**Background**

Small bathrooms need a basin and closed storage in one place. Builders' merchants and bathroom showrooms ask us for a floor-standing vanity unit with two drawers, a basin and a single-lever mixer tap. It is a middle-priced product, so cost matters, but the finish must stand close viewing. We plan 3,000 a year.

**Goals**

- One hand sets both flow and temperature.
- The bowl holds at least 6 litres below its overflow.
- The overflow keeps up with the tap fully open and the waste shut.
- Hands fit under the spout: at least 60 mm between it and the basin's rim.
- Each drawer carries 150 N of contents, opens at least 250 mm and closes softly.
- Nothing stands out from the drawer fronts to catch clothing. Gaps round them are 5 mm at most.
- Toes fit under the front: at least 45 mm deep and 90 mm high.

**Constraints**

- Width 600, depth 450 and rim height 850 mm, each within 5 mm, to line up with neighbouring furniture.
- The cabinet with its drawers weighs no more than 35 kg, for two people on a stair.
- It stands against a solid wall and must not tip with both loaded drawers open.
- A person may lean on the basin's front edge with 1,000 N.
- Pipes leave the wall near the unit's middle, 450 to 550 mm above the floor: two G1/2 supplies, whose valves end about 595 mm up, and a 32 mm drain. Drawers clear all plumbing by 10 mm throughout their travel.
- Supply pressure is 0.5 to 5 bar, with a 16 bar proof test. Total flow is at most 8 L/min.
- The waste is a standard G1 1/4.
- Steam, splashes and wet floors are normal.

We have panel saws, routers, edge banders, presses, a lacquer line and an assembly hall. Foundries, die casters, ceramics works, resin and plastics moulders, glass and stone cutters, sheet-metal shops, turners, platers and hardware wholesalers supply us.

**Design reasoning**

Heights are from the floor and depths from the wall, in mm.

## What the brief loads and limits

Three cases settle most of the design.

- **Tipping.** Two open drawers put 300 N of contents about 200 in front of the front glides, or 60 Nm, and the drawers' own 14 kg adds about 35 Nm. The case, basin and tap give back about 45 Nm, so the unit must be tied to the wall.
- **Leaning.** 1,000 N on the basin's front edge lands on the front top rail.
- **Flooding.** The tap and the overflow must be sized together.

## Decisions

**1. Stack the heights first.** The basin takes 800 to 850 and the plinth ends at 102. Two equal fronts, each 346 high, fill the rest with 3 gaps between them and above. Their faces stand 444 from the wall, under a basin 450 deep. The plinth's face stands at 390, which leaves toes 54 of depth.

**2. Build the case from 15 mm moisture-resistant MDF.** Edge-banded chipboard is cheaper, but the curved grips and rounded fronts would need awkward banding. MDF can be routed and lacquered all over. The boards total about 36 litres: 36 × 0.75 = 27 kg, plus 2 kg of runners and some fittings, about 30 kg. Using 18 mm for every 15 mm board would add about 3.5 kg and use up most of the margin.

The sides run to the floor and carry the load directly. A floor panel, three rails and a low back board tie them together. The back stays open from 387 to 710 for the pipes.

With 1,000 N at its middle, the front top rail, 560 × 15 × 90, sees 1,000 × 560 / 4 / 20,250 = 6.9 MPa, which is modest: even ordinary MDF bears about 20 in bending.

**3. Let the plumbing set the drawer length.** Undermount runners 320 long take boxes 310 long and give 290 of travel. The shut boxes end 116 from the wall, 28 in front of the hose nuts. Runners 350 long would bring the upper box to √(20² + 10²) − 12 = 10.4 from those nuts, which leaves nothing for a hose that hangs askew.

The trap hangs further forward, so the upper box has a U-shaped recess 120 wide. It clears the trap, 62 across, by 20 in front and 29 at each side. Both drawers use the same length, so they share box sides and fronts. The lower one gives up some depth for that.

Side-mounted runners would stay in view and leave the box about 14 narrower inside. Undermount runners hide below the base. At full travel, contents load each runner's front screw with 75 + 75 × 173 / 256 = 126 N, spread over 11 of board. The drawer's own weight adds about half as much again.

**4. Make the grip part of the front.** Handles would stand out. Push latches have to be combined with soft closing, which makes dearer runners. A scoop 40 deep and about 335 wide in the top edge needs neither. Behind it the 18 mm front is hollowed by 13, leaving a lip 5 thick. The rail behind closes the view into the cabinet and takes the buffers.

Each front hangs on four 4 mm screws through 8 mm holes, so it can shift 2 each way to even the gaps.

**5. Cast the basin in mineral resin.** Fired ceramic shrinks, and a usual 2% tolerance is 12 over the 600 width, against the 5 allowed. Gel-coated mineral resin, which the program lists as melamine, is cast between two mould halves, holds the width and weighs about 12 kg.

The bowl's front slopes at 40 degrees, so that its outside passes 6 behind the top rail. The 25 degrees used at the sides would run into the rail. Sixteen ribs bring the load on to the sides and rails, and their lugs drop inside the case to centre the basin.

**6. Match the tap to the overflow.** The overflow's mouth is 40 × 7. At 6 L/min, water passes at 0.36 m/s and needs (0.36 / 0.62)² / (2 × 9.81) = 17 mm of head. That puts the level at 837, under the tap deck at 845. At the permitted 8 L/min the head is 30 mm and the water reaches the rim. Each hose therefore gets a 3 L/min regulator.

**7. Cast the tap body.** Milled from solid, a body 40 × 124 × 94 starts as nearly 4 kg of brass. A gravity die casting with sand cores starts near its final shape. The spout is an open trough, with its underside 76 above the rim.

A bought 25 mm ceramic cartridge gives 25 degrees of lift for flow and 45 each way for temperature. Even if the 16 bar filled its bore, the wall round the thread would see only 1.6 × 14 / 6 = 3.7 MPa, and cast brass yields above 100.

The hose tails are 70 and 95 long. Their flats therefore lie at different heights, and a spanner reaches each one past the other's round tube or hose.

## How each family is made

- **Flat boards:** sawn, bored for 6 × 30 dowels (all but the lower base) and lacquered. Face holes are 12 deep, which leaves 3 in a 15 board.
- **Sides, plinth, fronts and upper base:** routed. Inside corners keep a cutter's radius.
- **Box sides, fronts and backs:** sawn, then grooved and bored on the router. Grooves have 0.8 of play for lacquer.
- **Basin and overflow cover:** gel-coated mineral resin cast between two halves, with 1 degree of draft or more on all but the tap and waste holes. A side core forms the basin's overflow slot and duct. The cover is bonded over the duct's back.
- **Overflow trim:** injection-moulded ABS, chromed.
- **Tap body:** cast, milled, bored, tapped, polished and chromed.
- **Lever and tap base:** zinc die castings, polished and chromed.
- **Cartridge nut and shroud:** turned from brass bar.
- **Bought:** runners and clips, brackets, glides, buffers, dowels, screws, cartridge, lever cap, tap fixing kit, hoses, regulators, seals, click waste and trap.

## Order of assembly

1. Screw runners, brackets and glides to the loose sides.
2. Dowel and glue the floor panel, rails and back board between the sides, then add the plinth.
3. Glue each drawer box round its base. Fit the clips, front and buffers.
4. Bond the overflow cover to the basin. Push in the trim and clamp the waste.
5. Build up the tap: cartridge, nut, shroud, lever, grub screw and cap. Add its stud, base and seals.
6. Stand the tap on the basin. Screw in the short-tailed hose, then the long one, and tighten the horseshoe plate.
7. Fix the cabinet to the wall, bed the basin on silicone and connect the trap and supplies.
8. Push the drawers on until the clips lock.

## Check against the brief

| Target | Verdict |
|---|---|
| 600 × 450 × 850, within 5 | Met: nominal on all three |
| Cabinet at most 35 kg | Met: about 30 kg |
| One hand for flow and temperature | Met: one lever does both |
| Bowl at least 6 L | Met: about 7.9 L |
| Overflow keeps up | Met on paper: 13 below the rim; to be tested |
| At least 60 under the spout | Met: 76 |
| 150 N in each drawer | Met: with the drawer's own 7 kg, about 22 kg on runners rated 35 kg |
| Opens at least 250, closes softly | Met: 290, soft-close runners |
| Nothing stands out; gaps at most 5 | Met: scooped grips, gaps of 3 |
| Toe room 45 × 90 | Met: 54 × 102 |
| Plumbing clear by 10 | Met for the plumbing drawn: 20 at the closest, upper drawer shut. The valves aren't drawn; the fitter keeps them within 106 of the wall |
| Pipes at 450 to 550, G1 1/4 waste | Met: back open from 387 to 710, with bends, added by the fitter, from the trap's outlet at 613 down to the drain |
| Supply of 0.5 to 5 bar | To be tested |
| Steam, splashes, wet floors | Lacquered moisture-resistant MDF; to be tested |
| No tipping | Met only when both brackets are screwed to the wall: they share a pull of (95 − 45) / 0.67 = 75 N, and 140 more if someone leans on the basin, so each wall plug must hold about 110 |
| 1,000 N on the front edge | Rail met on paper, with the cabinet screwed to the wall; basin, its silicone bed and the rail's dowels to be tested |
| At most 8 L/min | Met: 6 nominal |
| 16 bar proof | Body met on paper; complete tap to be tested |
| Finish for close viewing | Lacquer, gel coat and chrome; to be judged on first samples |
| 3,000 a year | Not shown: the resin moulder has to say how many basin moulds 60 a week would take |
| Middle price | Not costed: parts, tooling and labour to be priced before release |

I accept these weak spots:

- Hot or cold alone gives only 3 L/min.
- There are no levelling feet. The fitter packs an uneven floor and seals the foot.
- The glide screws sit 15 from the ends of the sides' lower edges, close for MDF, but they carry no pull.
- The space behind the lower drawer is unused.

design.py (build123d, millimetres) builds the pieces and their assembly, and ends with product, the parts list, where each made piece names the folder of its shop programs. Its other words: bodies: what moves as one, the first standing still; joins: how the copies of a body hold; joints: a tree, each at 0 in the pose drawn; holds_by: the pair that keeps a setting, or hand, or load; stops: copies that meet at the end of a range; order: each copy with the way it comes from, and how far; show: about six seconds of the product at work; stands: false if it is held, hung or bolted down; mounted: what a wall, door or bench holds; carries: the load of its use; yearly: how many are made in a year; spec: the ratings, loads, sizes and flows of such a product. Part 1 of 2:

FILE: design.py
"""Floor-standing vanity unit with two drawers, a resin basin and a waterfall mixer tap."""
from functools import cache
from math import cos, radians, sin, sqrt, tan

from build123d import *


WIDTH, DEPTH, HEIGHT = 600, 450, 850  # the wall is y = 0

# Carcass, moisture-resistant MDF
BOARD, THICK_BOARD = 15, 18
CASE_W, CASE_D, CASE_TOP = 590, 425, 800
INNER_W = CASE_W - 2 * BOARD
SIDE_R = 8
GLIDE_H, GLIDE_SUNK, GLIDE_YS = 2, 0.3, (-15, -357)
PLINTH_H, PLINTH_Y, PLINTH_R = 100, -390, 12
FLOOR_Z = GLIDE_H + PLINTH_H
NOTCH_Y = PLINTH_Y + THICK_BOARD
CORNER_R = 5  # inside corners keep a router's radius
RAIL_H, RAIL_SETBACK = 90, 2
RAIL_Y, RAIL_ZS = -CASE_D + RAIL_SETBACK + BOARD / 2, (430, CASE_TOP - RAIL_H / 2)
BACK_H = 270  # the back is open for pipes between this board and the rear rail
BACK_Y, BACK_Z = -BOARD / 2, FLOOR_Z + BOARD + BACK_H / 2
BRACKET, BRACKET_T, BRACKET_Z = 50, 2, 670
BRACKET_HOLES = [(y, z) for y in (-20, -40) for z in (-16, 16)]

# Glued dowels 6 x 30 and wood screws
DOWEL_D, DOWEL_L, DOWEL_IN_FACE = 6, 30, 11
FACE_DEPTH, EDGE_DEPTH = DOWEL_IN_FACE + 1, DOWEL_L - DOWEL_IN_FACE + 1
FLOOR_DOWELS, RAIL_DOWELS, BACK_DOWELS, PLINTH_DOWELS = (-160, 0, 160), (-24, 24), (-96, 96), (26, 74)
PILOT_D, PILOT_DEPTH, SMALL_PILOT = 2.5, 12, 2
FRONT_SCREW_D, FRONT_SCREW_L, WASHER_HEAD, SCREW_HOLE = 4, 28, 15, 8  # the wide holes let a front be set 2 each way

# Drawer fronts
FRONT_H, FRONT_GAP, FRONT_LAND, FRONT_R, EDGE_R = 346, 3, 3, 25, 1.5
SCOOP_R, SCOOP_DEPTH = 370, 40
SCOOP_Z = FRONT_H - SCOOP_DEPTH + SCOOP_R
HOLLOW_W, HOLLOW_DEPTH, HOLLOW_R = 14, 13, 10
BUFFER_H, BUFFER_X, BUFFER_Z = 3, 240, 320
SHUT_Y = -CASE_D + RAIL_SETBACK - BUFFER_H
OPENED = (225, 95)  # lower and upper drawer

# Drawer boxes, to the usual pattern of undermount runners (Blum Tandem): 10 shorter than these, 42 narrower inside than the carcass
RUNNER_T, RUNNER_L, RUNNER_IN, RUNNER_W, MIDDLE_RAIL = 2, 320, 22, 22, 85
TRAVEL = RUNNER_L - 30
BOX_L, BOX_H, BOX_UP = RUNNER_L - 10, 140, 61
BOX_IN, BOX_REAR = INNER_W - 42, BOX_L - THICK_BOARD  # a thick back keeps the hook's hole out of the groove
BASE_T, BASE_Z, GROOVE_DEPTH, GROOVE_PLAY = 9, 12, 6, 0.8  # the play leaves room for lacquer on base and groove
BASE_IN = GROOVE_DEPTH - GROOVE_PLAY
WALL_Z = BASE_Z + BASE_T
BOX_DOWELS = tuple((WALL_Z + BOX_H) / 2 + s for s in (-32, 32))
FRONT_SCREWS = [(x, z) for x in (-208, 208) for z in BOX_DOWELS]
RECESS_W, RECESS_Y = 120, 160  # room for the trap in the upper box
RECESS_X = (RECESS_W + BOARD) / 2
NOTCH_W, NOTCH_H = 35, 13  # the runner's notch
PIN_D, PIN_DEPTH, PIN_X, PIN_Z = 6, 10, BOX_IN / 2 - 7, BASE_Z + 11  # hole for the runner's rear hook
RUNNER_SCREWS, RUNNER_SCREW_Z = (38, 102, 166, 294), 18  # 32 mm system, the first 37 from the carcass's edge
CLIP_T, CLIP_SCREWS = 4, (68, 100)
LATCH_Y, STOP_Y, RAIL_START = 50, 26, 21

# Basin, with a 35 tap hole and a 46 hole and 63 seat for a G1 1/4 waste
WALL, SKIRT, DRAFT = 13, 11, 1
RIM, BASIN_R, BASIN_REAR_R, LIP_R = 23, 32, 4, 3
DECK_Z, DECK_Y = 845, -120
UNDER_DECK = DECK_Z - WALL
SIDE_SLOPE, REAR_SLOPE, BOWL_FRONT_R, BOWL_REAR_R = 25, 10, 24, 14
FRONT_SLOPE = 40  # clears the top rail
BOWL_Z, DISH_R, BOWL_FLOOR_R = 745, 2500, 12  # the floor is dished toward the waste
TAP_Y, TAP_HOLE = -72, 35
WASTE_Y, WASTE_HOLE, WASTE_SEAT, SEAT_Z, G114 = -215, 46, 63, 741, 41.9
OVERFLOW_Z, SLOT_W, SLOT_H, SLOT_R = 820, 44, 11, 2.5
PAD_T, PAD_IN, PAD_YS, PAD_XS = 6, 22, range(-350, 0, 100), range(-210, 211, 140)  # ribs that stand on the sides and rails
SETTING_LUG, SETTING_PLAY, SETTING_LEAD = 12, 1, 5  # each has a lug that drops inside the carcass
ACCESS_W = 70  # gap in the rear skirt, for the overflow's side core
TRIM_W, TRIM_H, TRIM_T, TRIM_R, SPIGOT_L, SPIGOT_WALL, SPIGOT_PLAY = 52, 19, 1.6, 3, 11, 2, 0.2
BOSS_D, BOSS_UNDER, BOSS_R = 68, 712, 2  # solid round the waste, it runs on up the bowl's back and holds the overflow's duct
DUCT_W, DUCT_H, DUCT_Z, DUCT_GAP, THROAT_W, THROAT_FLARE = 43, 102, 723, 11, 26, 10  # sizes at the waste's axis
DUCT_MID = DUCT_Z + DUCT_H / 2
COVER_W, COVER_T, COVER_UP, COVER_DOWN, TONGUE_W, TONGUE_H, TONGUE_T, BOND = 66, 4, 58, 62, 46, 106, 2, 0.2
GASKET_T, SQUEEZED = 2, 1.7  # flat rubber, free and fitted
PLUG_LIFT, WASHER_D, WASTE_TAIL, WASTE_PLAIN = 6, 60, 70, 20
TRAP_UP, TRAP_OUTLET, TRAP_BORE, TRAP_SEAL = 10, -60, 32, 75

# Tap: its origin is the middle of the column's top
TAP_W, TAP_H, TAP_EDGE_R = 40, 94, 1
REACH, SPOUT_H, SPOUT_WALL, SPOUT_ROOT_R, TROUGH_Y = 104, 18, 3, 8, -48
NOSE_R, NOSE_H, NOSE_BLEND = 25, 13, 6
FOOT_W, FOOT_H, FOOT_FLOOR = 48, 7, 5
TAP_Z = DECK_Z + FOOT_FLOOR + TAP_H
SEAL_D, SEAL_CORD, SEAL_DEPTH, SEAL_GROOVE, DIE_R = 38, 2.5, 2, 3.5, 0.4
TOP_SEAL_D, TOP_SEAL_CORD, TOP_SEAL_DEPTH, TOP_SEAL_GROOVE = 35, 1.5, 1.2, 2.1
BORE_D, BORE_DEPTH, BORE_LEAD, CARTRIDGE_D = 25.2, 33, 0.5, 25  # 25 mm side-outlet cartridge
NUT_THREAD, NUT_PITCH, NUT_SEAT, THREAD_DEPTH = 28, 1, -5.5, 9.5  # M28 x 1
NUT_BORE, NUT_SHOULDER, NUT_TOP, NUT_FLATS, NUT_CORNERS, NUT_LEAD = 20.5, 3, 6.5, 24, 26.4, 0.6
SHROUD_D, SHROUD_H, SHROUD_CHAMFER = 32, 7.5, 1.5
SHROUD_HOLE, SHROUD_LIP, SHROUD_THREAD = 22, 0.8, 5
HOLLOW_D, PORT_Z, SPOT_D, SPOT_DEPTH = 33, -52, 31, 1
LUGS, LUG_D, LUG_DEPTH = [(-8, 6), (8, 6)], 3, 3
PORT_X, PORT_Y, PORT_D, PORT_DEPTH, HOSE_IN, INLET_X, INLET_D = 7, -4, 10, 15.5, 11, 6.5, 6.5  # M10 x 1 tap hoses
PORTS, INLETS = ([(-x, PORT_Y), (x, PORT_Y)] for x in (PORT_X, INLET_X))
GLAND_D, GLAND_DEPTH, GLAND_LEAD = 10.5, 5, 0.4  # smooth bore and 30 degree lead-in for a hose's O-ring
HOSE_SEAL_D, HOSE_SEAL_CORD, HOSE_SEAL_Z = 8, 1.5, 2.8
HOSE_DROP, HOSE_SPREAD, G12, TAILS = 290, 33, 20.955, (70, 95)  # G1/2 at the supply; the tails' flats lie staggered under the tap
REGULATOR_D, REGULATOR_SEAT, REGULATOR_T = 18.7, 18.63, 4  # it grips in the G1/2 nut's core, and the supply's end shuts it in
STUD_Y, STUD_D, STUD_IN, STUD_DEPTH = 10, 6, 9, 13.5
WATERWAY_W, OUTLET_Z, OUTLET_TOP, CORE_R = 14, -21, -14, 1.5
SHOE_D, SHOE_T, SHOE_GAP, SHOE_WEB_Y, SHOE_HOLE = 50, 5, 28, 3, 6.6
LEVER_Z, LEVER_TOP, LEVER_T, LEVER_REACH, HEEL_Y, HEEL_H = 5, 30, 3, 74, 4, 9
STEM, STEM_PLAY, BOSS_Z, BOSS_FRONT, PIVOT_Z, LIFT, SWING = 8, 0.2, 12, 10, 1, 25, 45
GRUB_D, GRUB_Z, CAP_D, CAP_T = 4, 16, 8, 1.2
CAP_HOLE, CAP_SEAT, CAP_PLAY, CAP_NOTCH = 5, 5, 0.1, 0.6
LEG_L, LEG_W, LEG_T, BARB, BARB_L, BARB_BACK = 4.6, 2.4, 0.8, 0.3, 2, 30  # the cap's two sprung legs

X, Y, Z = Vector(1, 0, 0), Vector(0, 1, 0), Vector(0, 0, 1)
CUT, KEEP = Mode.SUBTRACT, Mode.INTERSECT
ON_BASE = (Align.CENTER, Align.CENTER, Align.MIN)
ABOVE = (Align.CENTER, Align.MIN)


def slope(degrees):
    return tan(radians(degrees))


def rounds(points, along, d, length, mode=CUT):
    """Flat-bottomed holes, or pins, that start at the points."""
    with Locations(*[Plane(p, z_dir=along) for p in points]):
        Cylinder(d / 2, length, align=ON_BASE, mode=mode)


def block(xs, ys, zs, mode=Mode.ADD):
    with Locations((xs[0], ys[0], zs[0])):
        Box(xs[1] - xs[0], ys[1] - ys[0], zs[1] - zs[0], align=Align.MIN, mode=mode)


def turned(*profile):
    """A solid about z, from its (radius, z) corners."""
    with BuildPart() as part:
        with BuildSketch(Plane.XZ):
            Polygon(*profile, align=None)
        revolve(axis=Axis.Z)
    return part.part


def corners(sketch, *points):
    return [sketch.vertices().sort_by_distance(p)[0] for p in points]


# ---------------------------------------------------------------- carcass

CASE_DOWELS = [  # y, z on each side panel
    *[(-CASE_D / 2 + y, FLOOR_Z + BOARD / 2) for y in FLOOR_DOWELS],
    *[(y, z + s) for y, z in ((RAIL_Y, RAIL_ZS[0]), (RAIL_Y, RAIL_ZS[1]), (BACK_Y, RAIL_ZS[1])) for s in RAIL_DOWELS],
    *[(BACK_Y, BACK_Z + s) for s in BACK_DOWELS]]
FRONT_ZS = (FLOOR_Z, FLOOR_Z + FRONT_H + FRONT_GAP)
BOX_ZS = tuple(z + BOX_UP for z in FRONT_ZS)
SIDE_SCREWS = [  # y, z on each side panel
    *[(SHUT_Y + y, z + RUNNER_SCREW_Z) for z in BOX_ZS for y in RUNNER_SCREWS],
    *[(y, BRACKET_Z + z) for y, z in BRACKET_HOLES]]


@cache
def make_right_side():
    with BuildPart() as side:
        with BuildSketch(Plane.YZ) as outline:
            Polygon((0, GLIDE_H), (0, CASE_TOP), (-CASE_D, CASE_TOP), (-CASE_D, FLOOR_Z), (NOTCH_Y, FLOOR_Z), (NOTCH_Y, GLIDE_H), align=None)
            fillet(corners(outline, (NOTCH_Y, FLOOR_Z)), CORNER_R)
        extrude(amount=BOARD)
        fillet(side.edges().filter_by(Axis.Z).group_by(Axis.Y)[0].sort_by(Axis.X)[-1], SIDE_R)
        rounds([(0, y, z) for y, z in CASE_DOWELS], X, DOWEL_D, FACE_DEPTH)
        rounds([(0, y, z) for y, z in SIDE_SCREWS], X, PILOT_D, PILOT_DEPTH)
        rounds([(BOARD / 2, NOTCH_Y, GLIDE_H + z) for z in PLINTH_DOWELS], Y, DOWEL_D, EDGE_DEPTH)
        rounds([(BOARD / 2, y, GLIDE_H) for y in GLIDE_YS], Z, SMALL_PILOT, BOARD)
    return side.part


def make_left_side():
    return mirror(make_right_side(), Plane.YZ)


def cross_board(depth, height, dowels):
    """A board between the two sides, about its middle."""
    with BuildPart() as board:
        Box(INNER_W, depth, height)
        for way in (-1, 1):
            rounds([(way * INNER_W / 2, y, z) for y, z in dowels], X * -way, DOWEL_D, EDGE_DEPTH)
    return board.part


def make_floor_panel():
    return cross_board(CASE_D, BOARD, [(y, 0) for y in FLOOR_DOWELS])


def make_rail():
    return cross_board(BOARD, RAIL_H, [(0, z) for z in RAIL_DOWELS])


def make_back_board():
    return cross_board(BOARD, BACK_H, [(0, z) for z in BACK_DOWELS])


def make_plinth():
    with BuildPart() as plinth:
        block((-CASE_W / 2, CASE_W / 2), (-THICK_BOARD, 0), (0, PLINTH_H))
        fillet(plinth.edges().filter_by(Axis.Z).group_by(Axis.Y)[0], PLINTH_R)
        fillet(plinth.edges().filter_by(Axis.X).group_by(Axis.Y)[-1].sort_by(Axis.Z)[-1], CORNER_R)
        rounds([(way * (CASE_W - BOARD) / 2, 0, z) for way in (-1, 1) for z in PLINTH_DOWELS], -Y, DOWEL_D, FACE_DEPTH)
    return plinth.part


# ---------------------------------------------------------------- drawers

def make_drawer_front():
    with BuildPart() as front:
        with BuildSketch(Plane.XZ):
            Rectangle(CASE_W, FRONT_H, align=ABOVE)
            with Locations((0, SCOOP_Z)):
                Circle(SCOOP_R, mode=CUT)
        extrude(amount=THICK_BOARD)
        fillet(front.faces().sort_by(Axis.Y)[0].edges() - front.edges().filter_by(Axis.Z), EDGE_R)
        with BuildSketch() as ends:
            run = sqrt(FRONT_R**2 - (FRONT_R - THICK_BOARD + FRONT_LAND) ** 2)
            with Locations((CASE_W / 2 - run, -THICK_BOARD)):
                Rectangle(run, THICK_BOARD, align=Align.MIN)
                with Locations((0, FRONT_R)):
                    Circle(FRONT_R, mode=CUT)
            mirror(ends.sketch_local, Plane.YZ)
        extrude(amount=FRONT_H, mode=CUT)
        with BuildSketch(Plane.XY.offset(SCOOP_Z)) as hollow:  # finger hollow behind the scoop
            with Locations((SCOOP_R + HOLLOW_W, -HOLLOW_DEPTH)):
                Rectangle(2 * HOLLOW_W, THICK_BOARD, align=(Align.MAX, Align.MIN))
            fillet(corners(hollow, (SCOOP_R + HOLLOW_W, -HOLLOW_DEPTH)), HOLLOW_R)
        revolve(axis=Axis((0, 0, SCOOP_Z), Y), revolution_arc=180, mode=CUT)
        rounds([(x, 0, BOX_UP + z) for x, z in FRONT_SCREWS], -Y, PILOT_D, BOARD)
    return front.part


def box_board(x0, x1, thickness=BOARD):
    """A grooved board of a box; its inner face is y = 0 and looks toward -y."""
    with BuildPart() as board:
        block((x0, x1), (0, thickness), (0, BOX_H))
        block((x0, x1), (0, GROOVE_DEPTH), (BASE_Z - GROOVE_PLAY, WALL_Z), CUT)
    return board.part


def make_box_side():
    with BuildPart() as side:
        add(box_board(-BOX_L / 2, BOX_L / 2))
        rounds([(way * (BOX_L - BOARD) / 2, 0, z) for way in (-1, 1) for z in BOX_DOWELS], Y, DOWEL_D, FACE_DEPTH)
    return side.part


CLIP_XS = [way * (INNER_W / 2 - u) for way in (-1, 1) for u in CLIP_SCREWS]


def make_box_front():
    with BuildPart() as board:
        add(box_board(-BOX_IN / 2, BOX_IN / 2))
        for way in (-1, 1):
            rounds([(way * BOX_IN / 2, BOARD / 2, z) for z in BOX_DOWELS], X * -way, DOWEL_D, EDGE_DEPTH)
        rounds([(x, 0, z) for x, z in FRONT_SCREWS], Y, SCREW_HOLE, BOARD)
        rounds([(x, 0, BASE_Z / 2) for x in CLIP_XS], Y, SMALL_PILOT, PILOT_DEPTH)
    return board.part


def back_board(x0, ways):
    """A box's back from x0 to the right, notched and bored for a runner at the ends named."""
    with BuildPart() as board:
        add(box_board(x0, BOX_IN / 2, THICK_BOARD))
        with BuildSketch(Plane.XZ):
            with Locations(*[(way * BOX_IN / 2, 0) for way in ways]):
                RectangleRounded(2 * NOTCH_W, 2 * NOTCH_H, CORNER_R)
        extrude(amount=-THICK_BOARD, mode=CUT)
        for way in ways:
            rounds([(way * BOX_IN / 2, THICK_BOARD - BOARD / 2, z) for z in BOX_DOWELS], X * -way, DOWEL_D, EDGE_DEPTH)
            rounds([(way * PIN_X, THICK_BOARD, PIN_Z)], -Y, PIN_D, PIN_DEPTH)
    return board.part


def make_box_back():
    return back_board(-BOX_IN / 2, (-1, 1))


def make_right_back():
    with BuildPart() as board:
        add(back_board(RECESS_W / 2, (1,)))
        rounds([(RECESS_X, 0, z) for z in BOX_DOWELS], Y, DOWEL_D, FACE_DEPTH)
    return board.part


def make_left_back():
    return mirror(make_right_back(), Plane.YZ)


def make_recess_side():
    with BuildPart() as board:
        block((-BOARD / 2, BOARD / 2), (RECESS_Y, BOX_REAR), (WALL_Z, BOX_H))
        rounds([(0, RECESS_Y, z) for z in BOX_DOWELS], Y, DOWEL_D, EDGE_DEPTH)
        rounds([(0, BOX_REAR, z) for z in BOX_DOWELS], -Y, DOWEL_D, EDGE_DEPTH)
    return board.part


def make_recess_front():
    with BuildPart() as board:
        block((-RECESS_W / 2 - BOARD, RECESS_W / 2 + BOARD), (-BOARD, 0), (WALL_Z, BOX_H))
        rounds([(way * RECESS_X, 0, z) for way in (-1, 1) for z in BOX_DOWELS], -Y, DOWEL_D, FACE_DEPTH)
    return board.part


def make_lower_base():
    half = BOX_IN / 2 + BASE_IN
    with BuildPart() as base:
        block((-half, half), (BOARD - BASE_IN, BOX_REAR + BASE_IN), (0, BASE_T))
    return base.part


def make_upper_base():
    with BuildPart() as base:
        add(make_lower_base())
        with BuildSketch(), Locations((0, RECESS_Y)):
            RectangleRounded(RECESS_W, BOX_L, CORNER_R, align=ABOVE)
        extrude(amount=BASE_T, mode=CUT)
    return base.part


# ---------------------------------------------------------------- basin: origin on the floor, at the wall

def rear_wall(z, grow=0):
    """y of the bowl's rear wall at a height, or of a face that lies grow behind it."""
    return DECK_Y - (DECK_Z - z) * slope(REAR_SLOPE) + grow / cos(radians(REAR_SLOPE))


def flare(z, grow=0, angle=SIDE_SLOPE):
    """How far a sloping wall of the bowl lies inside the basin's outline at a height."""
    return RIM + (HEIGHT - z) * slope(angle) - grow / cos(radians(angle))


def tub(z0, z1, rear, grow, front_r, rear_r):
    """The room between the bowl's sloping walls; rear gives the rear wall's y at a height."""
    with BuildPart() as part:
        with BuildSketch(Plane.XZ):
            Polygon(*[(way * (WIDTH / 2 - flare(z, grow)), z) for way, z in ((1, z0), (1, z1), (-1, z1), (-1, z0))], align=None)
        extrude(amount=2 * DEPTH)
        with BuildSketch(Plane.YZ):
            Polygon((rear(z0), z0), (rear(z1), z1), *[(flare(z, grow, FRONT_SLOPE) - DEPTH, z) for z in (z1, z0)], align=None)
        extrude(amount=WIDTH, both=True, mode=KEEP)
        upright = part.edges().group_by(Axis.Z)[1].sort_by(Axis.Y)
        fillet(upright[:2], front_r)
        fillet(upright[2:], rear_r)
    return part.part


@cache
def bowl(grow):
    """The room in the bowl, grown all round by so much."""
    with BuildPart() as part:
        add(tub(BOWL_Z - grow - 1, HEIGHT + LIP_R, lambda z: rear_wall(z, grow), grow, BOWL_FRONT_R + grow, BOWL_REAR_R + grow))
        with Locations((0, WASTE_Y, BOWL_Z + DISH_R)):
            Sphere(DISH_R + grow, rotation=(90, 0, 0), mode=KEEP)
        fillet(part.faces().filter_by(GeomType.SPHERE).edges(), BOWL_FLOOR_R + grow)
    return part.part


def skirt(inset, z1, taper):
    """The basin's outline, set in by so much and raised to z1."""
    with BuildPart() as part:
        with BuildSketch(Plane.XY.offset(CASE_TOP)) as plan:
            with Locations((0, -DEPTH / 2)):
                Rectangle(WIDTH - 2 * inset, DEPTH - 2 * inset)
            fillet(plan.vertices().group_by(Axis.Y)[0], BASIN_R - inset)
            fillet(plan.vertices().group_by(Axis.Y)[-1], BASIN_REAR_R + 1)
        extrude(amount=z1 - CASE_TOP, taper=taper)
    return part.part


def overflow_core(length):
    """The overflow slot, widening toward the rear."""
    with BuildPart() as part:
        with BuildSketch(Plane((0, rear_wall(OVERFLOW_Z) - TRIM_T, OVERFLOW_Z), X, Y)):
            RectangleRounded(SLOT_W, SLOT_H, SLOT_R)
        extrude(amount=length, taper=-DRAFT)
    return part.part


def skirt_gap():
    with BuildSketch() as gap, Locations((0, CASE_TOP)):
        Trapezoid(ACCESS_W, UNDER_DECK - CASE_TOP, 85, align=ABOVE)
    return gap.sketch


def pad(reach):
    """A rib that stands on a board of the carcass, whose inner face is x = 0, with a lug that leads the basin into place."""
    with BuildPart() as part:
        with BuildSketch(), Locations((-PAD_IN, 0)):
            Rectangle(PAD_IN + reach, PAD_T, align=(Align.MIN, Align.CENTER))
        extrude(amount=UNDER_DECK - CASE_TOP, taper=-DRAFT)
        with BuildSketch(), Locations((-PAD_IN, 0)):
            Rectangle(PAD_IN - SETTING_PLAY, PAD_T, align=(Align.MIN, Align.CENTER))
        extrude(amount=-SETTING_LUG, taper=2 * DRAFT)
        chamfer(part.faces().sort_by(Axis.Z)[0].edges().sort_by(Axis.X)[-1], SETTING_LEAD)
    return part.part

DUCT_BACK = Plane((0, rear_wall(DUCT_MID, WALL + DUCT_GAP), DUCT_MID), X, Y.rotate(Axis.X, -REAR_SLOPE))


def waste_boss():
    with BuildPart() as boss:
        with BuildSketch(Plane.XY.offset(BOSS_UNDER)):
            SlotCenterPoint((0, WASTE_Y / 2), (0, WASTE_Y), BOSS_D)
        extrude(amount=UNDER_DECK - BOSS_UNDER, taper=-DRAFT)
        fillet(boss.faces().sort_by(Axis.Z)[0].edges(), BOSS_R)
        split(bisect_by=DUCT_BACK, keep=Keep.BOTTOM)
    return boss.part


def duct_core(length):
    """The overflow's way down behind the bowl and forward to the waste, open to the rear."""
    with BuildPart() as core:
        with BuildSketch(Plane((0, WASTE_Y, DUCT_MID), X, Y)):
            RectangleRounded(DUCT_W, DUCT_H, SLOT_R)
        extrude(amount=length, taper=-DRAFT)
        with BuildSketch(Plane.XY.offset(BOSS_UNDER)), Locations((0, WASTE_Y)):  # narrows, so that the waste's nut clamps solid resin
            Trapezoid(THROAT_W + 2 * length * slope(THROAT_FLARE), length, 90 - THROAT_FLARE, rotation=180, align=(Align.CENTER, Align.MAX))
        extrude(amount=HEIGHT - BOSS_UNDER, mode=KEEP)
        add(bowl(WALL), mode=CUT)
    return core.part


@cache
def make_basin():
    with BuildPart() as basin:
        add(skirt(0, HEIGHT, DRAFT))
        add(skirt(SKIRT, UNDER_DECK, 2 * DRAFT), mode=CUT)
        add(split(bowl(WALL), Plane.XY.offset(UNDER_DECK), Keep.BOTTOM, mode=Mode.PRIVATE))
        add(waste_boss())
        with Locations(*[Location((way * INNER_W / 2, y, CASE_TOP), 90 - 90 * way) for way in (-1, 1) for y in PAD_YS],
                       *[Location((x, -BOARD, CASE_TOP), 90) for x in PAD_XS]):
            add(pad(BOARD - SKIRT / 4))
        with Locations(*[Location((x, RAIL_Y + BOARD / 2, CASE_TOP), -90) for x in PAD_XS]):
            add(pad(DEPTH + RAIL_Y + BOARD / 2 - SKIRT / 2))
        add(bowl(0), mode=CUT)
        with BuildPart(mode=CUT) as deck:
            add(tub(DECK_Z, HEIGHT + LIP_R, lambda z: -flare(z), 0, BOWL_FRONT_R, BOWL_REAR_R))
            fillet(deck.faces().sort_by(Axis.Z)[0].edges(), LIP_R)
        fillet(basin.faces().sort_by(Axis.Z)[-1].edges(), LIP_R)
        with BuildSketch(Plane.YZ):  # rounds the deck's front edge
            low = DECK_Z - 2 * LIP_R
            corner = (DECK_Y, DECK_Z), (rear_wall(low), low), (DECK_Y + 2 * LIP_R, DECK_Z)
            Polygon(*corner, align=None)
            with BuildSketch(mode=CUT) as kept:
                Polygon(*corner, align=None)
                fillet(corners(kept, corner[0]), LIP_R)
        extrude(amount=WIDTH / 2 - RIM - BOWL_REAR_R - LIP_R, both=True, mode=CUT)
        add(overflow_core(2 * WALL), mode=CUT)
        add(duct_core(TAP_Y - WASTE_Y), mode=CUT)
        with BuildSketch(Plane.XZ):
            add(skirt_gap())
        extrude(amount=2 * WALL, mode=CUT)
        rounds([(0, TAP_Y, UNDER_DECK)], Z, TAP_HOLE, WALL)
        rounds([(0, WASTE_Y, SEAT_Z)], Z, WASTE_SEAT, WALL)
        rounds([(0, WASTE_Y, SEAT_Z)], -Z, WASTE_HOLE, SEAT_Z - BOSS_UNDER)
    return basin.part


def make_overflow_cover():
    """Closes the duct's back; its tongue sets it in the opening"""
    with BuildPart() as cover:
        with BuildSketch(), Locations((0, -COVER_UP)):
            RectangleRounded(COVER_W, COVER_UP + COVER_DOWN, 2 * BOSS_R, align=ABOVE)
        extrude(amount=COVER_T, taper=2 * DRAFT)
        with BuildSketch():
            RectangleRounded(TONGUE_W, TONGUE_H, SLOT_R + 1)
        extrude(amount=-TONGUE_T, taper=REAR_SLOPE + DRAFT)
    return cover.part


TRIM_SEAT = Plane.XZ.rotated((-REAR_SLOPE, 0, 0))


def trim_mouth(length):
    with BuildPart() as part:
        with BuildSketch(Plane.XZ.offset(2 * TRIM_T)):
            RectangleRounded(SLOT_W - 2 * SPIGOT_WALL, SLOT_H - 2 * SPIGOT_WALL, SLOT_R - SPIGOT_WALL)
        extrude(amount=-length, taper=-DRAFT)
    return part.part


def make_overflow_trim():
    with BuildPart() as trim:
        with BuildSketch(Plane.XZ.offset(TRIM_T)):
            RectangleRounded(SLOT_W - 2 * SPIGOT_PLAY, SLOT_H - 2 * SPIGOT_PLAY, SLOT_R)
        extrude(amount=-TRIM_T - SPIGOT_L, taper=DRAFT)
        split(bisect_by=TRIM_SEAT, keep=Keep.BOTTOM)
        with BuildSketch(TRIM_SEAT):
            RectangleRounded(TRIM_W, TRIM_H, TRIM_R)
        extrude(amount=TRIM_T, dir=-Y)
        fillet(trim.faces().filter_by(TRIM_SEAT).sort_by(Axis.Y)[0].edges(), TRIM_T / 2)
        add(trim_mouth(2 * SPIGOT_L), mode=CUT)
    return trim.part


# ---------------------------------------------------------------- tap: origin in the middle of the column's top

def tap_profile():
    """Column and spout, seen from the side."""
    half, run = TAP_W / 2, sqrt(NOSE_R**2 - (NOSE_R - NOSE_H) ** 2)
    with BuildSketch() as profile:
        with BuildLine():
            Polyline((-REACH, -NOSE_H), (-REACH, -SPOUT_H), (-half, -SPOUT_H), (-half, -TAP_H), (half, -TAP_H), (half, 0), (run - REACH, 0))
            RadiusArc((run - REACH, 0), (-REACH, -NOSE_H), -NOSE_R)
        make_face()
        fillet(corners(profile, (-half, -SPOUT_H)), SPOUT_ROOT_R)
        fillet(corners(profile, (-REACH, -NOSE_H)), NOSE_BLEND)
        fillet(corners(profile, (half, 0), (-REACH, -SPOUT_H)), 1.5 * TAP_EDGE_R)
    return profile.sketch


def waterway(beyond):
    """From the cartridge's bore through the spout into its open trough, and so far beyond the skin."""
    floor, roof, root = SPOUT_WALL - SPOUT_H, -SPOUT_WALL, -TAP_W / 2 - SPOUT_WALL
    with BuildPart() as part:
        with BuildSketch(Plane.YZ):
            Polygon((root, floor), (root, roof), (TROUGH_Y, roof), (TROUGH_Y, beyond), (-REACH - beyond, beyond), (-REACH - beyond, floor), align=None)
        extrude(amount=TAP_W / 2 - SPOUT_WALL, both=True)
        fillet(part.edges().filter_by(Axis.Y).filter_by_position(Axis.Z, floor, roof) + part.faces().sort_by(Axis.Y)[-1].edges(), CORE_R)
        with BuildSketch(Plane.YZ):
            Polygon((root - CORE_R, floor), (root, floor), (root + floor - OUTLET_Z, OUTLET_Z), (0, OUTLET_Z),
                    (0, OUTLET_TOP), (-BORE_D / 2, OUTLET_TOP), (root, roof - 2), (root - CORE_R, roof - 2), align=None)
        extrude(amount=WATERWAY_W / 2, both=True)
    return part.part


def cored(d, z, length):
    """A round core's room that ends at z with a rounded edge and runs up, or down, so far."""
    with BuildPart() as part:
        rounds([(0, 0, z)], Z * length, d, abs(length), Mode.ADD)
        fillet(part.edges().filter_by(GeomType.CIRCLE).sort_by_distance((0, 0, z))[0], CORE_R)
    return part.part


@cache
def make_tap_body():
    with BuildPart() as body:
        with BuildSketch(Plane.YZ):
            add(tap_profile())
        extrude(amount=TAP_W / 2, both=True)
        fillet(body.faces().filter_by(Axis.X).edges(), TAP_EDGE_R)
        add(waterway(1), mode=CUT)
        rounds([(0, 0, 0)], -Z, BORE_D, BORE_DEPTH)
        rounds([(0, 0, 0)], -Z, NUT_THREAD, THREAD_DEPTH)
        chamfer(body.edges().filter_by(GeomType.CIRCLE).sort_by_distance((0, 0, -THREAD_DEPTH))[0], BORE_LEAD)  # leads in the cartridge's O-ring
        add(cored(HOLLOW_D, PORT_Z - SPOT_DEPTH, -TAP_H), mode=CUT)
        rounds([(0, 0, PORT_Z)], -Z, SPOT_D, SPOT_DEPTH + CORE_R)
        rounds([(x, y, -BORE_DEPTH) for x, y in LUGS], -Z, LUG_D, LUG_DEPTH)
        rounds([(x, y, -BORE_DEPTH) for x, y in INLETS], -Z, INLET_D, PORT_DEPTH)
        rounds([(x, y, PORT_Z) for x, y in PORTS], Z, PORT_D, PORT_DEPTH)
        with Locations(*[(x, y, PORT_Z) for x, y in PORTS]):
            Cylinder(GLAND_D / 2, GLAND_DEPTH, align=ON_BASE, mode=CUT)
            Cone(GLAND_D / 2 + GLAND_LEAD, GLAND_D / 2, GLAND_LEAD / slope(30), align=ON_BASE, mode=CUT)
        rounds([(0, STUD_Y, PORT_Z)], Z, STUD_D, STUD_DEPTH)
    return body.part


def make_tap_base():
    with BuildPart() as base:
        with BuildSketch():
            RectangleRounded(FOOT_W, FOOT_W, 2)
        extrude(amount=FOOT_H, taper=2 * DRAFT)
        fillet(base.faces().sort_by(Axis.Z)[-1].edges(), TAP_EDGE_R)
        with BuildSketch(Plane.XY.offset(FOOT_FLOOR)):  # keys the column
            RectangleRounded(TAP_W + 0.5, TAP_W + 0.5, 0.8)
        extrude(amount=FOOT_H, taper=-2 * DRAFT, mode=CUT)
        fillet(base.faces().filter_by(Plane.XY).sort_by(Axis.Z)[1].edges(), DIE_R)
        with BuildSketch():  # spigot in the 35 tap hole
            Circle(TAP_HOLE / 2 - 0.3)
        extrude(amount=-3, taper=2 * DRAFT)
        with BuildSketch(Plane.XY.offset(-3)):
            Circle(SPOT_D / 2)
        extrude(amount=2 * FOOT_H, taper=-2 * DRAFT, mode=CUT)
        with BuildSketch(Plane.XZ) as grooves:  # for the O-rings against the basin and the body
            with Locations((SEAL_D / 2 - 0.1, 0)):
                Trapezoid(SEAL_GROOVE, SEAL_DEPTH, 87, align=Align.MIN)
            with Locations((TOP_SEAL_D / 2 - 0.1, FOOT_FLOOR)):
                Trapezoid(TOP_SEAL_GROOVE, TOP_SEAL_DEPTH, 87, rotation=180, align=(Align.MAX, Align.MIN))
            fillet(grooves.vertices().filter_by_position(Axis.Y, 1, FOOT_FLOOR - 1), DIE_R)
        revolve(axis=Axis.Z, mode=CUT)
    return base.part


def make_cartridge_nut():
    bore, thread, head = NUT_BORE / 2, NUT_THREAD / 2, NUT_CORNERS / 2
    with BuildPart() as nut:
        add(turned((bore, NUT_SEAT), (thread - NUT_LEAD, NUT_SEAT), (thread, NUT_SEAT + NUT_LEAD), (thread, NUT_SHOULDER),
                   (head, NUT_SHOULDER), (head, NUT_TOP), (bore, NUT_TOP)))
        with BuildSketch(Plane.XY.offset(NUT_SHOULDER)):
            Circle(thread)
            RegularPolygon(NUT_FLATS / 2, 6, major_radius=False, mode=CUT)
        extrude(amount=NUT_TOP - NUT_SHOULDER, mode=CUT)
    return nut.part


def make_shroud():
    """Screws on to the cartridge nut's upper threads, down to the body."""
    with BuildPart() as shroud:
        Cylinder(SHROUD_D / 2, SHROUD_H, align=ON_BASE)
        chamfer(shroud.faces().sort_by(Axis.Z)[-1].edges(), SHROUD_CHAMFER)
        rounds([(0, 0, 0)], Z, SHROUD_HOLE, SHROUD_H)
        rounds([(0, 0, 0)], Z, NUT_THREAD - NUT_PITCH, SHROUD_H - SHROUD_LIP)
        rounds([(0, 0, 0)], Z, NUT_THREAD, SHROUD_THREAD)
    return shroud.part


def lever_blank():
    """The lever as die cast."""
    half, under = TAP_W / 2, LEVER_TOP - LEVER_T
    with BuildPart() as lever:
        with BuildSketch(Plane.XY.offset(under)):
            RectangleRounded(TAP_W, TAP_W, 1.5)
        extrude(amount=LEVER_Z - under, taper=DRAFT)
        with BuildSketch(Plane.YZ):  # the heel clears the body when the lever is lifted
            Polygon((HEEL_Y, LEVER_Z), (half, LEVER_Z), (half, LEVER_Z + HEEL_H), align=None)
        extrude(amount=half, both=True, mode=CUT)
        with BuildSketch(Plane.XY.offset(under)):
            RectangleRounded(TAP_W - 2 * LEVER_T, TAP_W - 2 * LEVER_T, 1.5)
        extrude(amount=-under, taper=-1.5 * DRAFT, mode=CUT)
        with BuildSketch(Plane.XY.offset(under)), Locations((0, -BOSS_FRONT)):
            RectangleRounded(STEM + 2 * LEVER_T, BOSS_FRONT + STEM / 2 + LEVER_T, 1.5, align=ABOVE)
            with Locations((0, BOSS_FRONT - half + 1)):  # pad that seats the cap
                RectangleRounded(CAP_D + 1, CAP_SEAT - 1, 1, align=ABOVE)
        extrude(amount=BOSS_Z - under, taper=1.5 * DRAFT)
        with BuildSketch(Plane.XY.offset(under)):  # socket for the cartridge's 8 mm square stem
            Rectangle(STEM + STEM_PLAY, STEM + STEM_PLAY)
        extrude(amount=-under, taper=-0.6 * DRAFT, mode=CUT)
        with BuildSketch(Plane.XY.offset(under)), Locations((0, -LEVER_REACH)):
            RectangleRounded(TAP_W, LEVER_REACH + half, 1.5, align=ABOVE)
        extrude(amount=LEVER_T)
        fillet(lever.faces().sort_by(Axis.Z)[-1].edges(), TAP_EDGE_R)
        fillet(lever.faces().filter_by(Plane.XY).filter_by(lambda roof: roof.inner_wires() and roof.center().Z > BOSS_Z).edges(), DIE_R)
    return lever.part


def make_lever():
    with BuildPart() as lever:
        add(lever_blank())
        rounds([(0, -TAP_W / 2, GRUB_Z)], Y, CAP_HOLE, CAP_SEAT + 1)
        rounds([(0, -BOSS_FRONT, GRUB_Z)], Y, GRUB_D, BOSS_FRONT)
    return lever.part


# ---------------------------------------------------------------- bought parts

def ring(bore, d, length):
    return turned((bore / 2, 0), (d / 2, 0), (d / 2, length), (bore / 2, length))


def make_dowel():
    with BuildPart() as dowel:
        rounds([(0, 0, -DOWEL_IN_FACE)], Z, DOWEL_D - 0.1, DOWEL_L, Mode.ADD)
        chamfer(dowel.edges().filter_by(GeomType.CIRCLE), 0.8)
    return dowel.part


def countersunk(points, along, d):
    for point in points:
        with Locations(Plane(point, z_dir=-along)):
            add(turned((0, 0), (d, 0), (d / 2 + 0.2, 0.2 - d / 2), (d / 2 + 0.2, -d - 1), (0, -d - 1)), mode=CUT)


def make_glide():
    with BuildPart() as glide:
        add(turned((3, 0), (6, 0), (7, 1), (7, GLIDE_H), (1.7, GLIDE_H), (1.7, GLIDE_SUNK + 1.3), (3, GLIDE_SUNK)))
    return glide.part


def make_wall_bracket():
    with BuildPart() as bracket:
        block((0, BRACKET), (-BRACKET, 0), (-BRACKET / 2, BRACKET / 2))
        block((BRACKET_T, BRACKET), (-BRACKET, -BRACKET_T), (-BRACKET / 2, BRACKET / 2), CUT)
        countersunk([(BRACKET_T, y, z) for y, z in BRACKET_HOLES], -X, 3.5)
        with BuildSketch(Plane.XZ), Locations((0.6 * BRACKET, 0)):
            SlotOverall(0.5 * BRACKET, 6, rotation=90)
        extrude(amount=BRACKET_T, mode=CUT)
    return bracket.part


def track(play, end, mode):
    """The T on which a runner's moving rails roll."""
    middle, along = RUNNER_IN + RUNNER_W / 2, (RAIL_START, end)
    block((middle - 1 - play, middle + 1 + play), along, (-12, 3), mode)
    block((middle - 7 - play, middle + 7 + play), along, (2 - play, 8 + play), mode)


def make_fixed_rail():
    """Left runner: x from the side panel, y from the shut box's front, z from the box's lower edge."""
    inner = RUNNER_IN + RUNNER_W
    with BuildPart() as rail:
        block((0, RUNNER_T), (4, RUNNER_L), (-14, 26))
        block((0, inner + 8), (4, RUNNER_L), (-14, -12))
        track(0, RUNNER_L, Mode.ADD)
        block((inner + 1, inner + 8), (STOP_Y - 4, STOP_Y), (-12, -2))
        block((RUNNER_T, RUNNER_IN - 4), (BOX_L / 2, BOX_L), (-12, -3))  # soft-close spring and damper
        countersunk([(RUNNER_T, y, RUNNER_SCREW_Z) for y in RUNNER_SCREWS], -X, 3.5)
    return rail.part


def make_drawer_rail():
    """With the middle rail, which is drawn as its tail"""
    inner, pin = RUNNER_IN + RUNNER_W, INNER_W / 2 - PIN_X
    with BuildPart() as rail:
        block((RUNNER_IN, inner), (BOARD, RUNNER_L), (-1.6, BASE_Z))
        block((RUNNER_IN + 2, inner - 2), (RUNNER_L, RUNNER_L + MIDDLE_RAIL), (0, BASE_Z - 2))
        track(0.1, RUNNER_L + MIDDLE_RAIL, CUT)
        block((inner - 1.5, inner), (LATCH_Y, LATCH_Y + 8), (2, BASE_Z - 2), CUT)
        block((inner - 1, inner + 7), (STOP_Y + TRAVEL, STOP_Y + TRAVEL + 4), (-8, -1))
        block((RUNNER_IN, pin + 7), (BOX_L, BOX_L + 2), (BASE_Z, PIN_Z + 6))
        rounds([(pin, BOX_L, PIN_Z)], -Y, PIN_D - 0.4, PIN_DEPTH - 2, Mode.ADD)
    return rail.part


def make_locking_clip():
    x = RUNNER_IN + RUNNER_W + 0.2
    with BuildPart() as clip:
        block((x, CLIP_SCREWS[-1] + 10), (BOARD, BOARD + CLIP_T), (0.5, BASE_Z - 0.5))
        with BuildSketch(Plane.XY.offset(2.5)):  # sprung arm with barb and release lever
            Polygon((x, BOARD), (x + 2.5, BOARD), (x + 2.5, LATCH_Y + 4), (x + 14, LATCH_Y + 14), (x + 12, LATCH_Y + 16), (x, LATCH_Y + 6),
                    (x - 1, LATCH_Y + 1), (x - 1, LATCH_Y + 0.1), (x, LATCH_Y + 0.1), align=None)
        extrude(amount=BASE_Z - 5)
        countersunk([(u, BOARD + CLIP_T, BASE_Z / 2) for u in CLIP_SCREWS], -Y, 3)
    return clip.part


def wood_screw(d, length):
    return turned((0, 0), (d, 0), (d / 2, -d / 2), (d / 2, 1.2 * d - length), (0.15, -length), (0, -length))


def make_front_screw():
    r, head = FRONT_SCREW_D / 2, WASHER_HEAD / 2
    return turned((0, 3), (3, 3), (4, 1.2), (head, 1), (head, 0), (r, 0), (r, FRONT_SCREW_D - FRONT_SCREW_L), (0.15, -FRONT_SCREW_L), (0, -FRONT_SCREW_L))


def make_buffer():
    return turned((0, 0), (5, 0), (4.2, -BUFFER_H), (0, -BUFFER_H))


def o_ring(bore, cord):
    return Torus((bore + cord) / 2, cord / 2)


def hex_nut(thread, flats, height):
    with BuildPart() as nut:
        with BuildSketch():
            RegularPolygon(flats / 2, 6, major_radius=False)
            Circle(thread / 2, mode=CUT)
        extrude(amount=height)
    return nut.part


def plain_rod(d, length):
    return turned((0, 0), (d / 2, 0), (d / 2, 0.6 - length), (d / 2 - 0.6, -length), (0, -length))


def make_lever_cap():
    """Snaps behind the lever's wall; a nail in the notch under its rim prises it off to reach the grub screw."""
    leg, barb = CAP_HOLE / 2 - CAP_PLAY, CAP_HOLE / 2 + BARB
    crest, tip = -LEG_L - (barb - leg) * slope(BARB_BACK), -LEG_L - BARB_L
    with BuildPart() as cap:
        add(turned((0, 0), (leg, 0), (leg, -LEG_L), (barb, crest), (barb, crest - 0.3), (leg - 0.2, tip), (0, tip)))
        Box(CAP_D, LEG_W, -2 * tip, mode=KEEP)
        Box(2 * (leg - LEG_T), CAP_D, -2 * tip, mode=CUT)
        Cylinder(CAP_D / 2, CAP_T, align=ON_BASE)
        fillet(cap.edges().sort_by(Axis.Z)[-1], CAP_T - 0.3)
        block((-LEG_W / 2, LEG_W / 2), (-CAP_D / 2, 1 - CAP_D / 2), (0, CAP_NOTCH), CUT)
    return cap.part


def horseshoe(thickness):
    with BuildPart() as shoe:
        with BuildSketch() as plan:
            Circle(SHOE_D / 2)
            with Locations((0, SHOE_WEB_Y)):
                RectangleRounded(SHOE_GAP, SHOE_D, 6, align=(Align.CENTER, Align.MAX), mode=CUT)
            fillet(plan.vertices().group_by(Axis.Y)[0], 3)
            with Locations((0, STUD_Y)):
                Circle(SHOE_HOLE / 2, mode=CUT)
        extrude(amount=thickness)
    return shoe.part


def make_horseshoe_plate():
    return horseshoe(SHOE_T)


def make_horseshoe_gasket():
    return horseshoe(GASKET_T)

def make_cartridge():
    r, neck = CARTRIDGE_D / 2, NUT_BORE / 2 - 0.25
    with BuildPart() as housing:
        add(turned((0, -BORE_DEPTH), (r, -BORE_DEPTH), (r, -13), (BORE_D / 2, -12.5), (BORE_D / 2, -11), (r, -10.5), (r, NUT_SEAT), (neck, NUT_SEAT),
                   (neck, 6.5), (8.05, 6.5), (8.05, -7), (10, -7), (10, -9.1), (0, -9.1)))
        with BuildSketch(Plane.XY.offset(4)):  # ends the swing
            with BuildLine():
                Polyline(*[(0, 0), *[(20 * sin(radians(a)), -20 * cos(radians(a))) for a in (-SWING - 20, 0, SWING + 20)]], close=True)
            make_face()
        extrude(amount=3, mode=CUT)
        rounds([(x, y, -BORE_DEPTH) for x, y in LUGS], -Z, LUG_D - 0.3, LUG_DEPTH - 1, Mode.ADD)
        rounds([(x, y, -BORE_DEPTH) for x, y in INLETS], Z, INLET_D, BORE_DEPTH + OUTLET_TOP)
        block((-INLET_X - 2, INLET_X + 2), (-BORE_D, 0), (OUTLET_Z, OUTLET_TOP), CUT)
    return housing.part


def make_cartridge_turret():
    with BuildPart() as turret:
        add(turned((0, -9), (9.9, -9), (9.9, -7.1), (8, -7.1), (8, 6.5), (0, 6.5)))
        with BuildSketch(Plane.XY.offset(4.1)):
            Polygon((0, 0), *[(10 * sin(radians(a)), -10 * cos(radians(a))) for a in (-20, 0, 20)], align=None)
        extrude(amount=2.4)
        with BuildSketch(Plane.YZ), Locations((0, PIVOT_Z)):  # ends the lift
            Circle(STEM / 2 + 0.1)
            for angle in (0, -LIFT):
                with Locations(Rot(Z=angle)):
                    Rectangle(STEM, STEM, align=ABOVE)
        extrude(amount=STEM / 2 + 0.05, both=True, mode=CUT)
        rounds([(-STEM / 2 - 1, 0, PIVOT_Z)], X, 3, STEM + 2, Mode.ADD)
    return turret.part


def make_cartridge_stem():
    with BuildPart() as stem:
        with BuildSketch(Plane.YZ), Locations((0, PIVOT_Z)):
            Rectangle(STEM, LEVER_TOP - LEVER_T - PIVOT_Z, align=ABOVE)
            Circle(STEM / 2)
            Circle(1.53, mode=CUT)
        extrude(amount=STEM / 2, both=True)
    return stem.part


def make_hose(tail):
    """A rigid tail with thread, O-ring groove, collar and 11 mm flats; then the braid and the G1/2 nut."""
    end, neck, groove, seat = -HOSE_DROP, GLAND_D / 2 - 0.1, HOSE_SEAL_D / 2 + 0.05, REGULATOR_SEAT / 2
    with BuildPart() as hose:
        with BuildLine(Plane.XZ) as path:
            FilletPolyline((0, 0), (0, -140), (HOSE_SPREAD, -220), (HOSE_SPREAD, end), radius=60)
        with BuildSketch():
            Circle(5)
            Circle(3, mode=CUT)
        sweep(path=path.line)
        add(turned((3, HOSE_IN), (PORT_D / 2, HOSE_IN), (PORT_D / 2, GLAND_DEPTH - 0.5), (neck, GLAND_DEPTH - 0.5), (neck, HOSE_SEAL_Z + 1), (groove, HOSE_SEAL_Z + 1),
                   (groove, HOSE_SEAL_Z - 1), (neck, HOSE_SEAL_Z - 1), (neck, 0), (6.25, 0), (6.25, -2), (3, -2)))
        with Locations((0, 0, -tail - 8)):
            add(hex_nut(6, 11, 8))
        with Locations((0, 0, -tail - 22)):
            add(ring(6, 12.5, 14))
        with Locations((HOSE_SPREAD, 0, end)):
            add(turned((3, 20), (6.25, 20), (6.25, 0), (12, 0), (12, -17), (G12 / 2, -17), (G12 / 2, -7), (seat, -7), (seat, REGULATOR_T - 7), (3, REGULATOR_T - 7)))
    return hose.part


def make_waste():
    r = G114 / 2
    with BuildPart() as waste:
        add(turned((r - 3, 2), (WASTE_SEAT / 2 - 0.5, 2), (WASTE_SEAT / 2 - 0.5, 0), (r, 0), (r, -WASTE_TAIL), (r - 3, -WASTE_TAIL)))
        with Locations((0, 0, DUCT_Z - SEAT_Z - SQUEEZED)), PolarLocations(r, 4):
            Box(10, 16, 10, align=ON_BASE, mode=CUT)
        block((1 - r, r - 1), (-2, 2), (-32, -24))
        rounds([(0, 0, -32)], Z, 16, 14, Mode.ADD)
        rounds([(0, 0, -32)], Z, 10.1, 14)
    return waste.part


def make_waste_plug():
    collar = -32 - PLUG_LIFT
    return turned((0, collar - 2), (7, collar - 2), (7, collar), (5, collar), (5, 2), (30, 2), (30, 3.5), (20, 6), (0, 7))


def make_waste_nut():
    with BuildPart() as nut:
        add(ring(G114, WASHER_D, 3))
        with Locations((0, 0, -8)):
            add(hex_nut(G114, 48, 8))
    return nut.part


def make_trap():
    dip = TRAP_OUTLET - TRAP_BORE / 2 - TRAP_SEAL
    with BuildPart() as trap:
        add(turned((G114 / 2, TRAP_UP), (26, TRAP_UP), (26, -10), (21, -10), (21, -30), (31, -36), (31, dip - 15), (0, dip - 15), (0, dip - 12), (28, dip - 12),
                   (28, -39), (18, -39), (18, dip), (16, dip), (16, 0), (G114 / 2, 0)))
        rounds([(0, 24, TRAP_OUTLET)], Y, TRAP_BORE + 4, -WASTE_Y - 24, Mode.ADD)
        rounds([(0, 22, TRAP_OUTLET)], Y, TRAP_BORE, -WASTE_Y)
    return trap.part


# ---------------------------------------------------------------- assembly

def at(point, way):
    return Plane(point, z_dir=way).location


def copies(name, first, count):
    return [f"{name}-{first + i}" for i in range(count)]


def put(names, way=None, travel=40):
    return {"put": [names] if isinstance(names, str) else names, **({"from": list(way), "travel": travel} if way else {})}


HANDS = {-1: "Left", 1: "Right"}
SHUT = [Pos(0, SHUT_Y, z) for z in BOX_ZS]
BOXES = [Pos(0, -out, 0) * place for out, place in zip(OPENED, SHUT)]
TAP = Pos(0, TAP_Y, TAP_Z)
WASTE = Pos(0, WASTE_Y, SEAT_Z + SQUEEZED)
HOSES = [TAP * Pos(x, y, PORT_Z) * Rot(Z=180 * (x < 0)) for x, y in PORTS]
SQUEEZE = (GASKET_T - SQUEEZED) / 2
CROSS_BOARDS = 3 * ["Floor panel-1"] + 2 * ["Front rail-1"] + 2 * ["Front rail-2"] + 2 * ["Rear rail-1"] + 2 * ["Back board-1"]
BACKS = [{-1: "Box back-1", 1: "Box back-1"}, {-1: "Left back-1", 1: "Right back-1"}]
DOWELS = [  # place, the board whose face it enters, the board whose edge it enters
    *[(at((way * INNER_W / 2, y, z), X * -way), f"{hand} side-1", board) for way, hand in HANDS.items() for (y, z), board in zip(CASE_DOWELS, CROSS_BOARDS)],
    *[(at((way * (CASE_W - BOARD) / 2, NOTCH_Y, GLIDE_H + z), Y), "Plinth-1", f"{hand} side-1") for way, hand in HANDS.items() for z in PLINTH_DOWELS],
    *[(box * at((way * BOX_IN / 2, y, z), X * -way), f"Box side-{2 * n + 1 + (way > 0)}", board) for n, box in enumerate(BOXES) for way in HANDS
      for y, board in ((BOARD / 2, f"Box front-{n + 1}"), (BOX_L - BOARD / 2, BACKS[n][way])) for z in BOX_DOWELS],
    *[(BOXES[1] * at((way * RECESS_X, y, z), along), board, f"Recess side-{1 + (way > 0)}") for way in HANDS
      for y, along, board in ((RECESS_Y, Y, "Recess front-1"), (BOX_REAR, -Y, BACKS[1][way])) for z in BOX_DOWELS]]


def dowels(*faces):
    return [f"Dowel-{i + 1}" for i, (_, face, _) in enumerate(DOWELS) if face in faces]


def side_steps(way):
    hand, inward, screws = HANDS[way], X * -way, len(SIDE_SCREWS)
    return [put(f"{hand} side-1"),
            *[put([f"{hand} fixed rail-{n}", f"{hand} drawer rail-{n}"], inward) for n in (1, 2)],
            put(f"Wall bracket-{1 + (way > 0)}", inward),
            put(copies("Side screw", 1 + screws * (way > 0), screws), inward),
            *[put(copies(name, 1 + 2 * (way > 0), 2), -Z) for name in ("Glide", "Glide screw")]]


def drawer_steps(n, rear_steps):
    left, right = copies("Box side", 2 * n - 1, 2)
    return [*rear_steps,
            {"group": f"box front {n}", "steps": [put(f"Box front-{n}"), put([f"Left clip-{n}", f"Right clip-{n}"], Y, 70), put(copies("Clip screw", 4 * n - 3, 4), Y)]},
            put(f"@box front {n}", -Y, 90),
            put(dowels(left), -X), put(left, -X), put(dowels(right), X), put(right, X),
            put(f"Drawer front-{n}", -Y), put(copies("Front screw", 4 * n - 3, 4), Y), put(copies("Buffer", 2 * n - 1, 2), Y, 10)]


def drawer_body(n, own):
    boards = [f"Drawer front-{n}", f"Box front-{n}", *copies("Box side", 2 * n - 1, 2), *own]
    return [*boards, *dowels(*boards), *copies("Front screw", 4 * n - 3, 4), *copies("Clip screw", 4 * n - 3, 4), *copies("Buffer", 2 * n - 1, 2),
            *[f"{hand} {part}-{n}" for hand in HANDS.values() for part in ("clip", "drawer rail")]]


if __name__ == "__main__":
    rail, drawer_front, box_side, box_front = make_rail(), make_drawer_front(), make_box_side(), make_box_front()
    recess_side, dowel, glide, bracket, buffer = make_recess_side(), make_dowel(), make_glide(), make_wall_bracket(), make_buffer()
    fixed_rail, drawer_rail, clip = make_fixed_rail(), make_drawer_rail(), make_locking_clip()
    right_fixed_rail, right_drawer_rail, right_clip = (mirror(part, Plane.YZ) for part in (fixed_rail, drawer_rail, clip))
    side_screw, front_screw, small_screw, washer = wood_screw(3.5, 13), make_front_screw(), wood_screw(3, 15), ring(G114, WASHER_D, GASKET_T)
    hose_seal, regulator = o_ring(HOSE_SEAL_D, HOSE_SEAL_CORD), ring(6, REGULATOR_D, REGULATOR_T)
    left, right = Pos(-INNER_W / 2, 0, 0), Pos(INNER_W / 2, 0, 0)
    shoe = Pos(0, TAP_Y, UNDER_DECK - SQUEEZED - SHOE_T)
    assembly = Compound(children=[
        left * make_left_side(),  # Left side-1
        right * make_right_side(),  # Right side-1
        Pos(0, -CASE_D / 2, FLOOR_Z + BOARD / 2) * make_floor_panel(),  # Floor panel-1
        *[Pos(0, RAIL_Y, z) * rail for z in RAIL_ZS],  # Front rail
        Pos(0, BACK_Y, RAIL_ZS[1]) * rail,  # Rear rail-1
        Pos(0, BACK_Y, BACK_Z) * make_back_board(),  # Back board-1
        Pos(0, NOTCH_Y, GLIDE_H) * make_plinth(),  # Plinth-1
        *[place * dowel for place, _, _ in DOWELS],  # Dowel
        *[Pos(way * (CASE_W - BOARD) / 2, y, 0) * glide for way in HANDS for y in GLIDE_YS],  # Glide
        *[at((way * (CASE_W - BOARD) / 2, y, GLIDE_SUNK), -Z) * small_screw for way in HANDS for y in GLIDE_YS],  # Glide screw
        left * Pos(0, 0, BRACKET_Z) * bracket,  # Wall bracket-1
        right * Pos(0, 0, BRACKET_Z) * Rot(Y=180) * bracket,  # Wall bracket-2
        *[place * left * fixed_rail for place in SHUT],  # Left fixed rail
        *[place * right * right_fixed_rail for place in SHUT],  # Right fixed rail
        *[at((way * (INNER_W / 2 - RUNNER_T), y, z), X * -way) * side_screw for way in HANDS for y, z in SIDE_SCREWS],  # Side screw
        *[box * left * drawer_rail for box in BOXES],  # Left drawer rail
        *[box * right * right_drawer_rail for box in BOXES],  # Right drawer rail
        *[box * left * clip for box in BOXES],  # Left clip
        *[box * right * right_clip for box in BOXES],  # Right clip
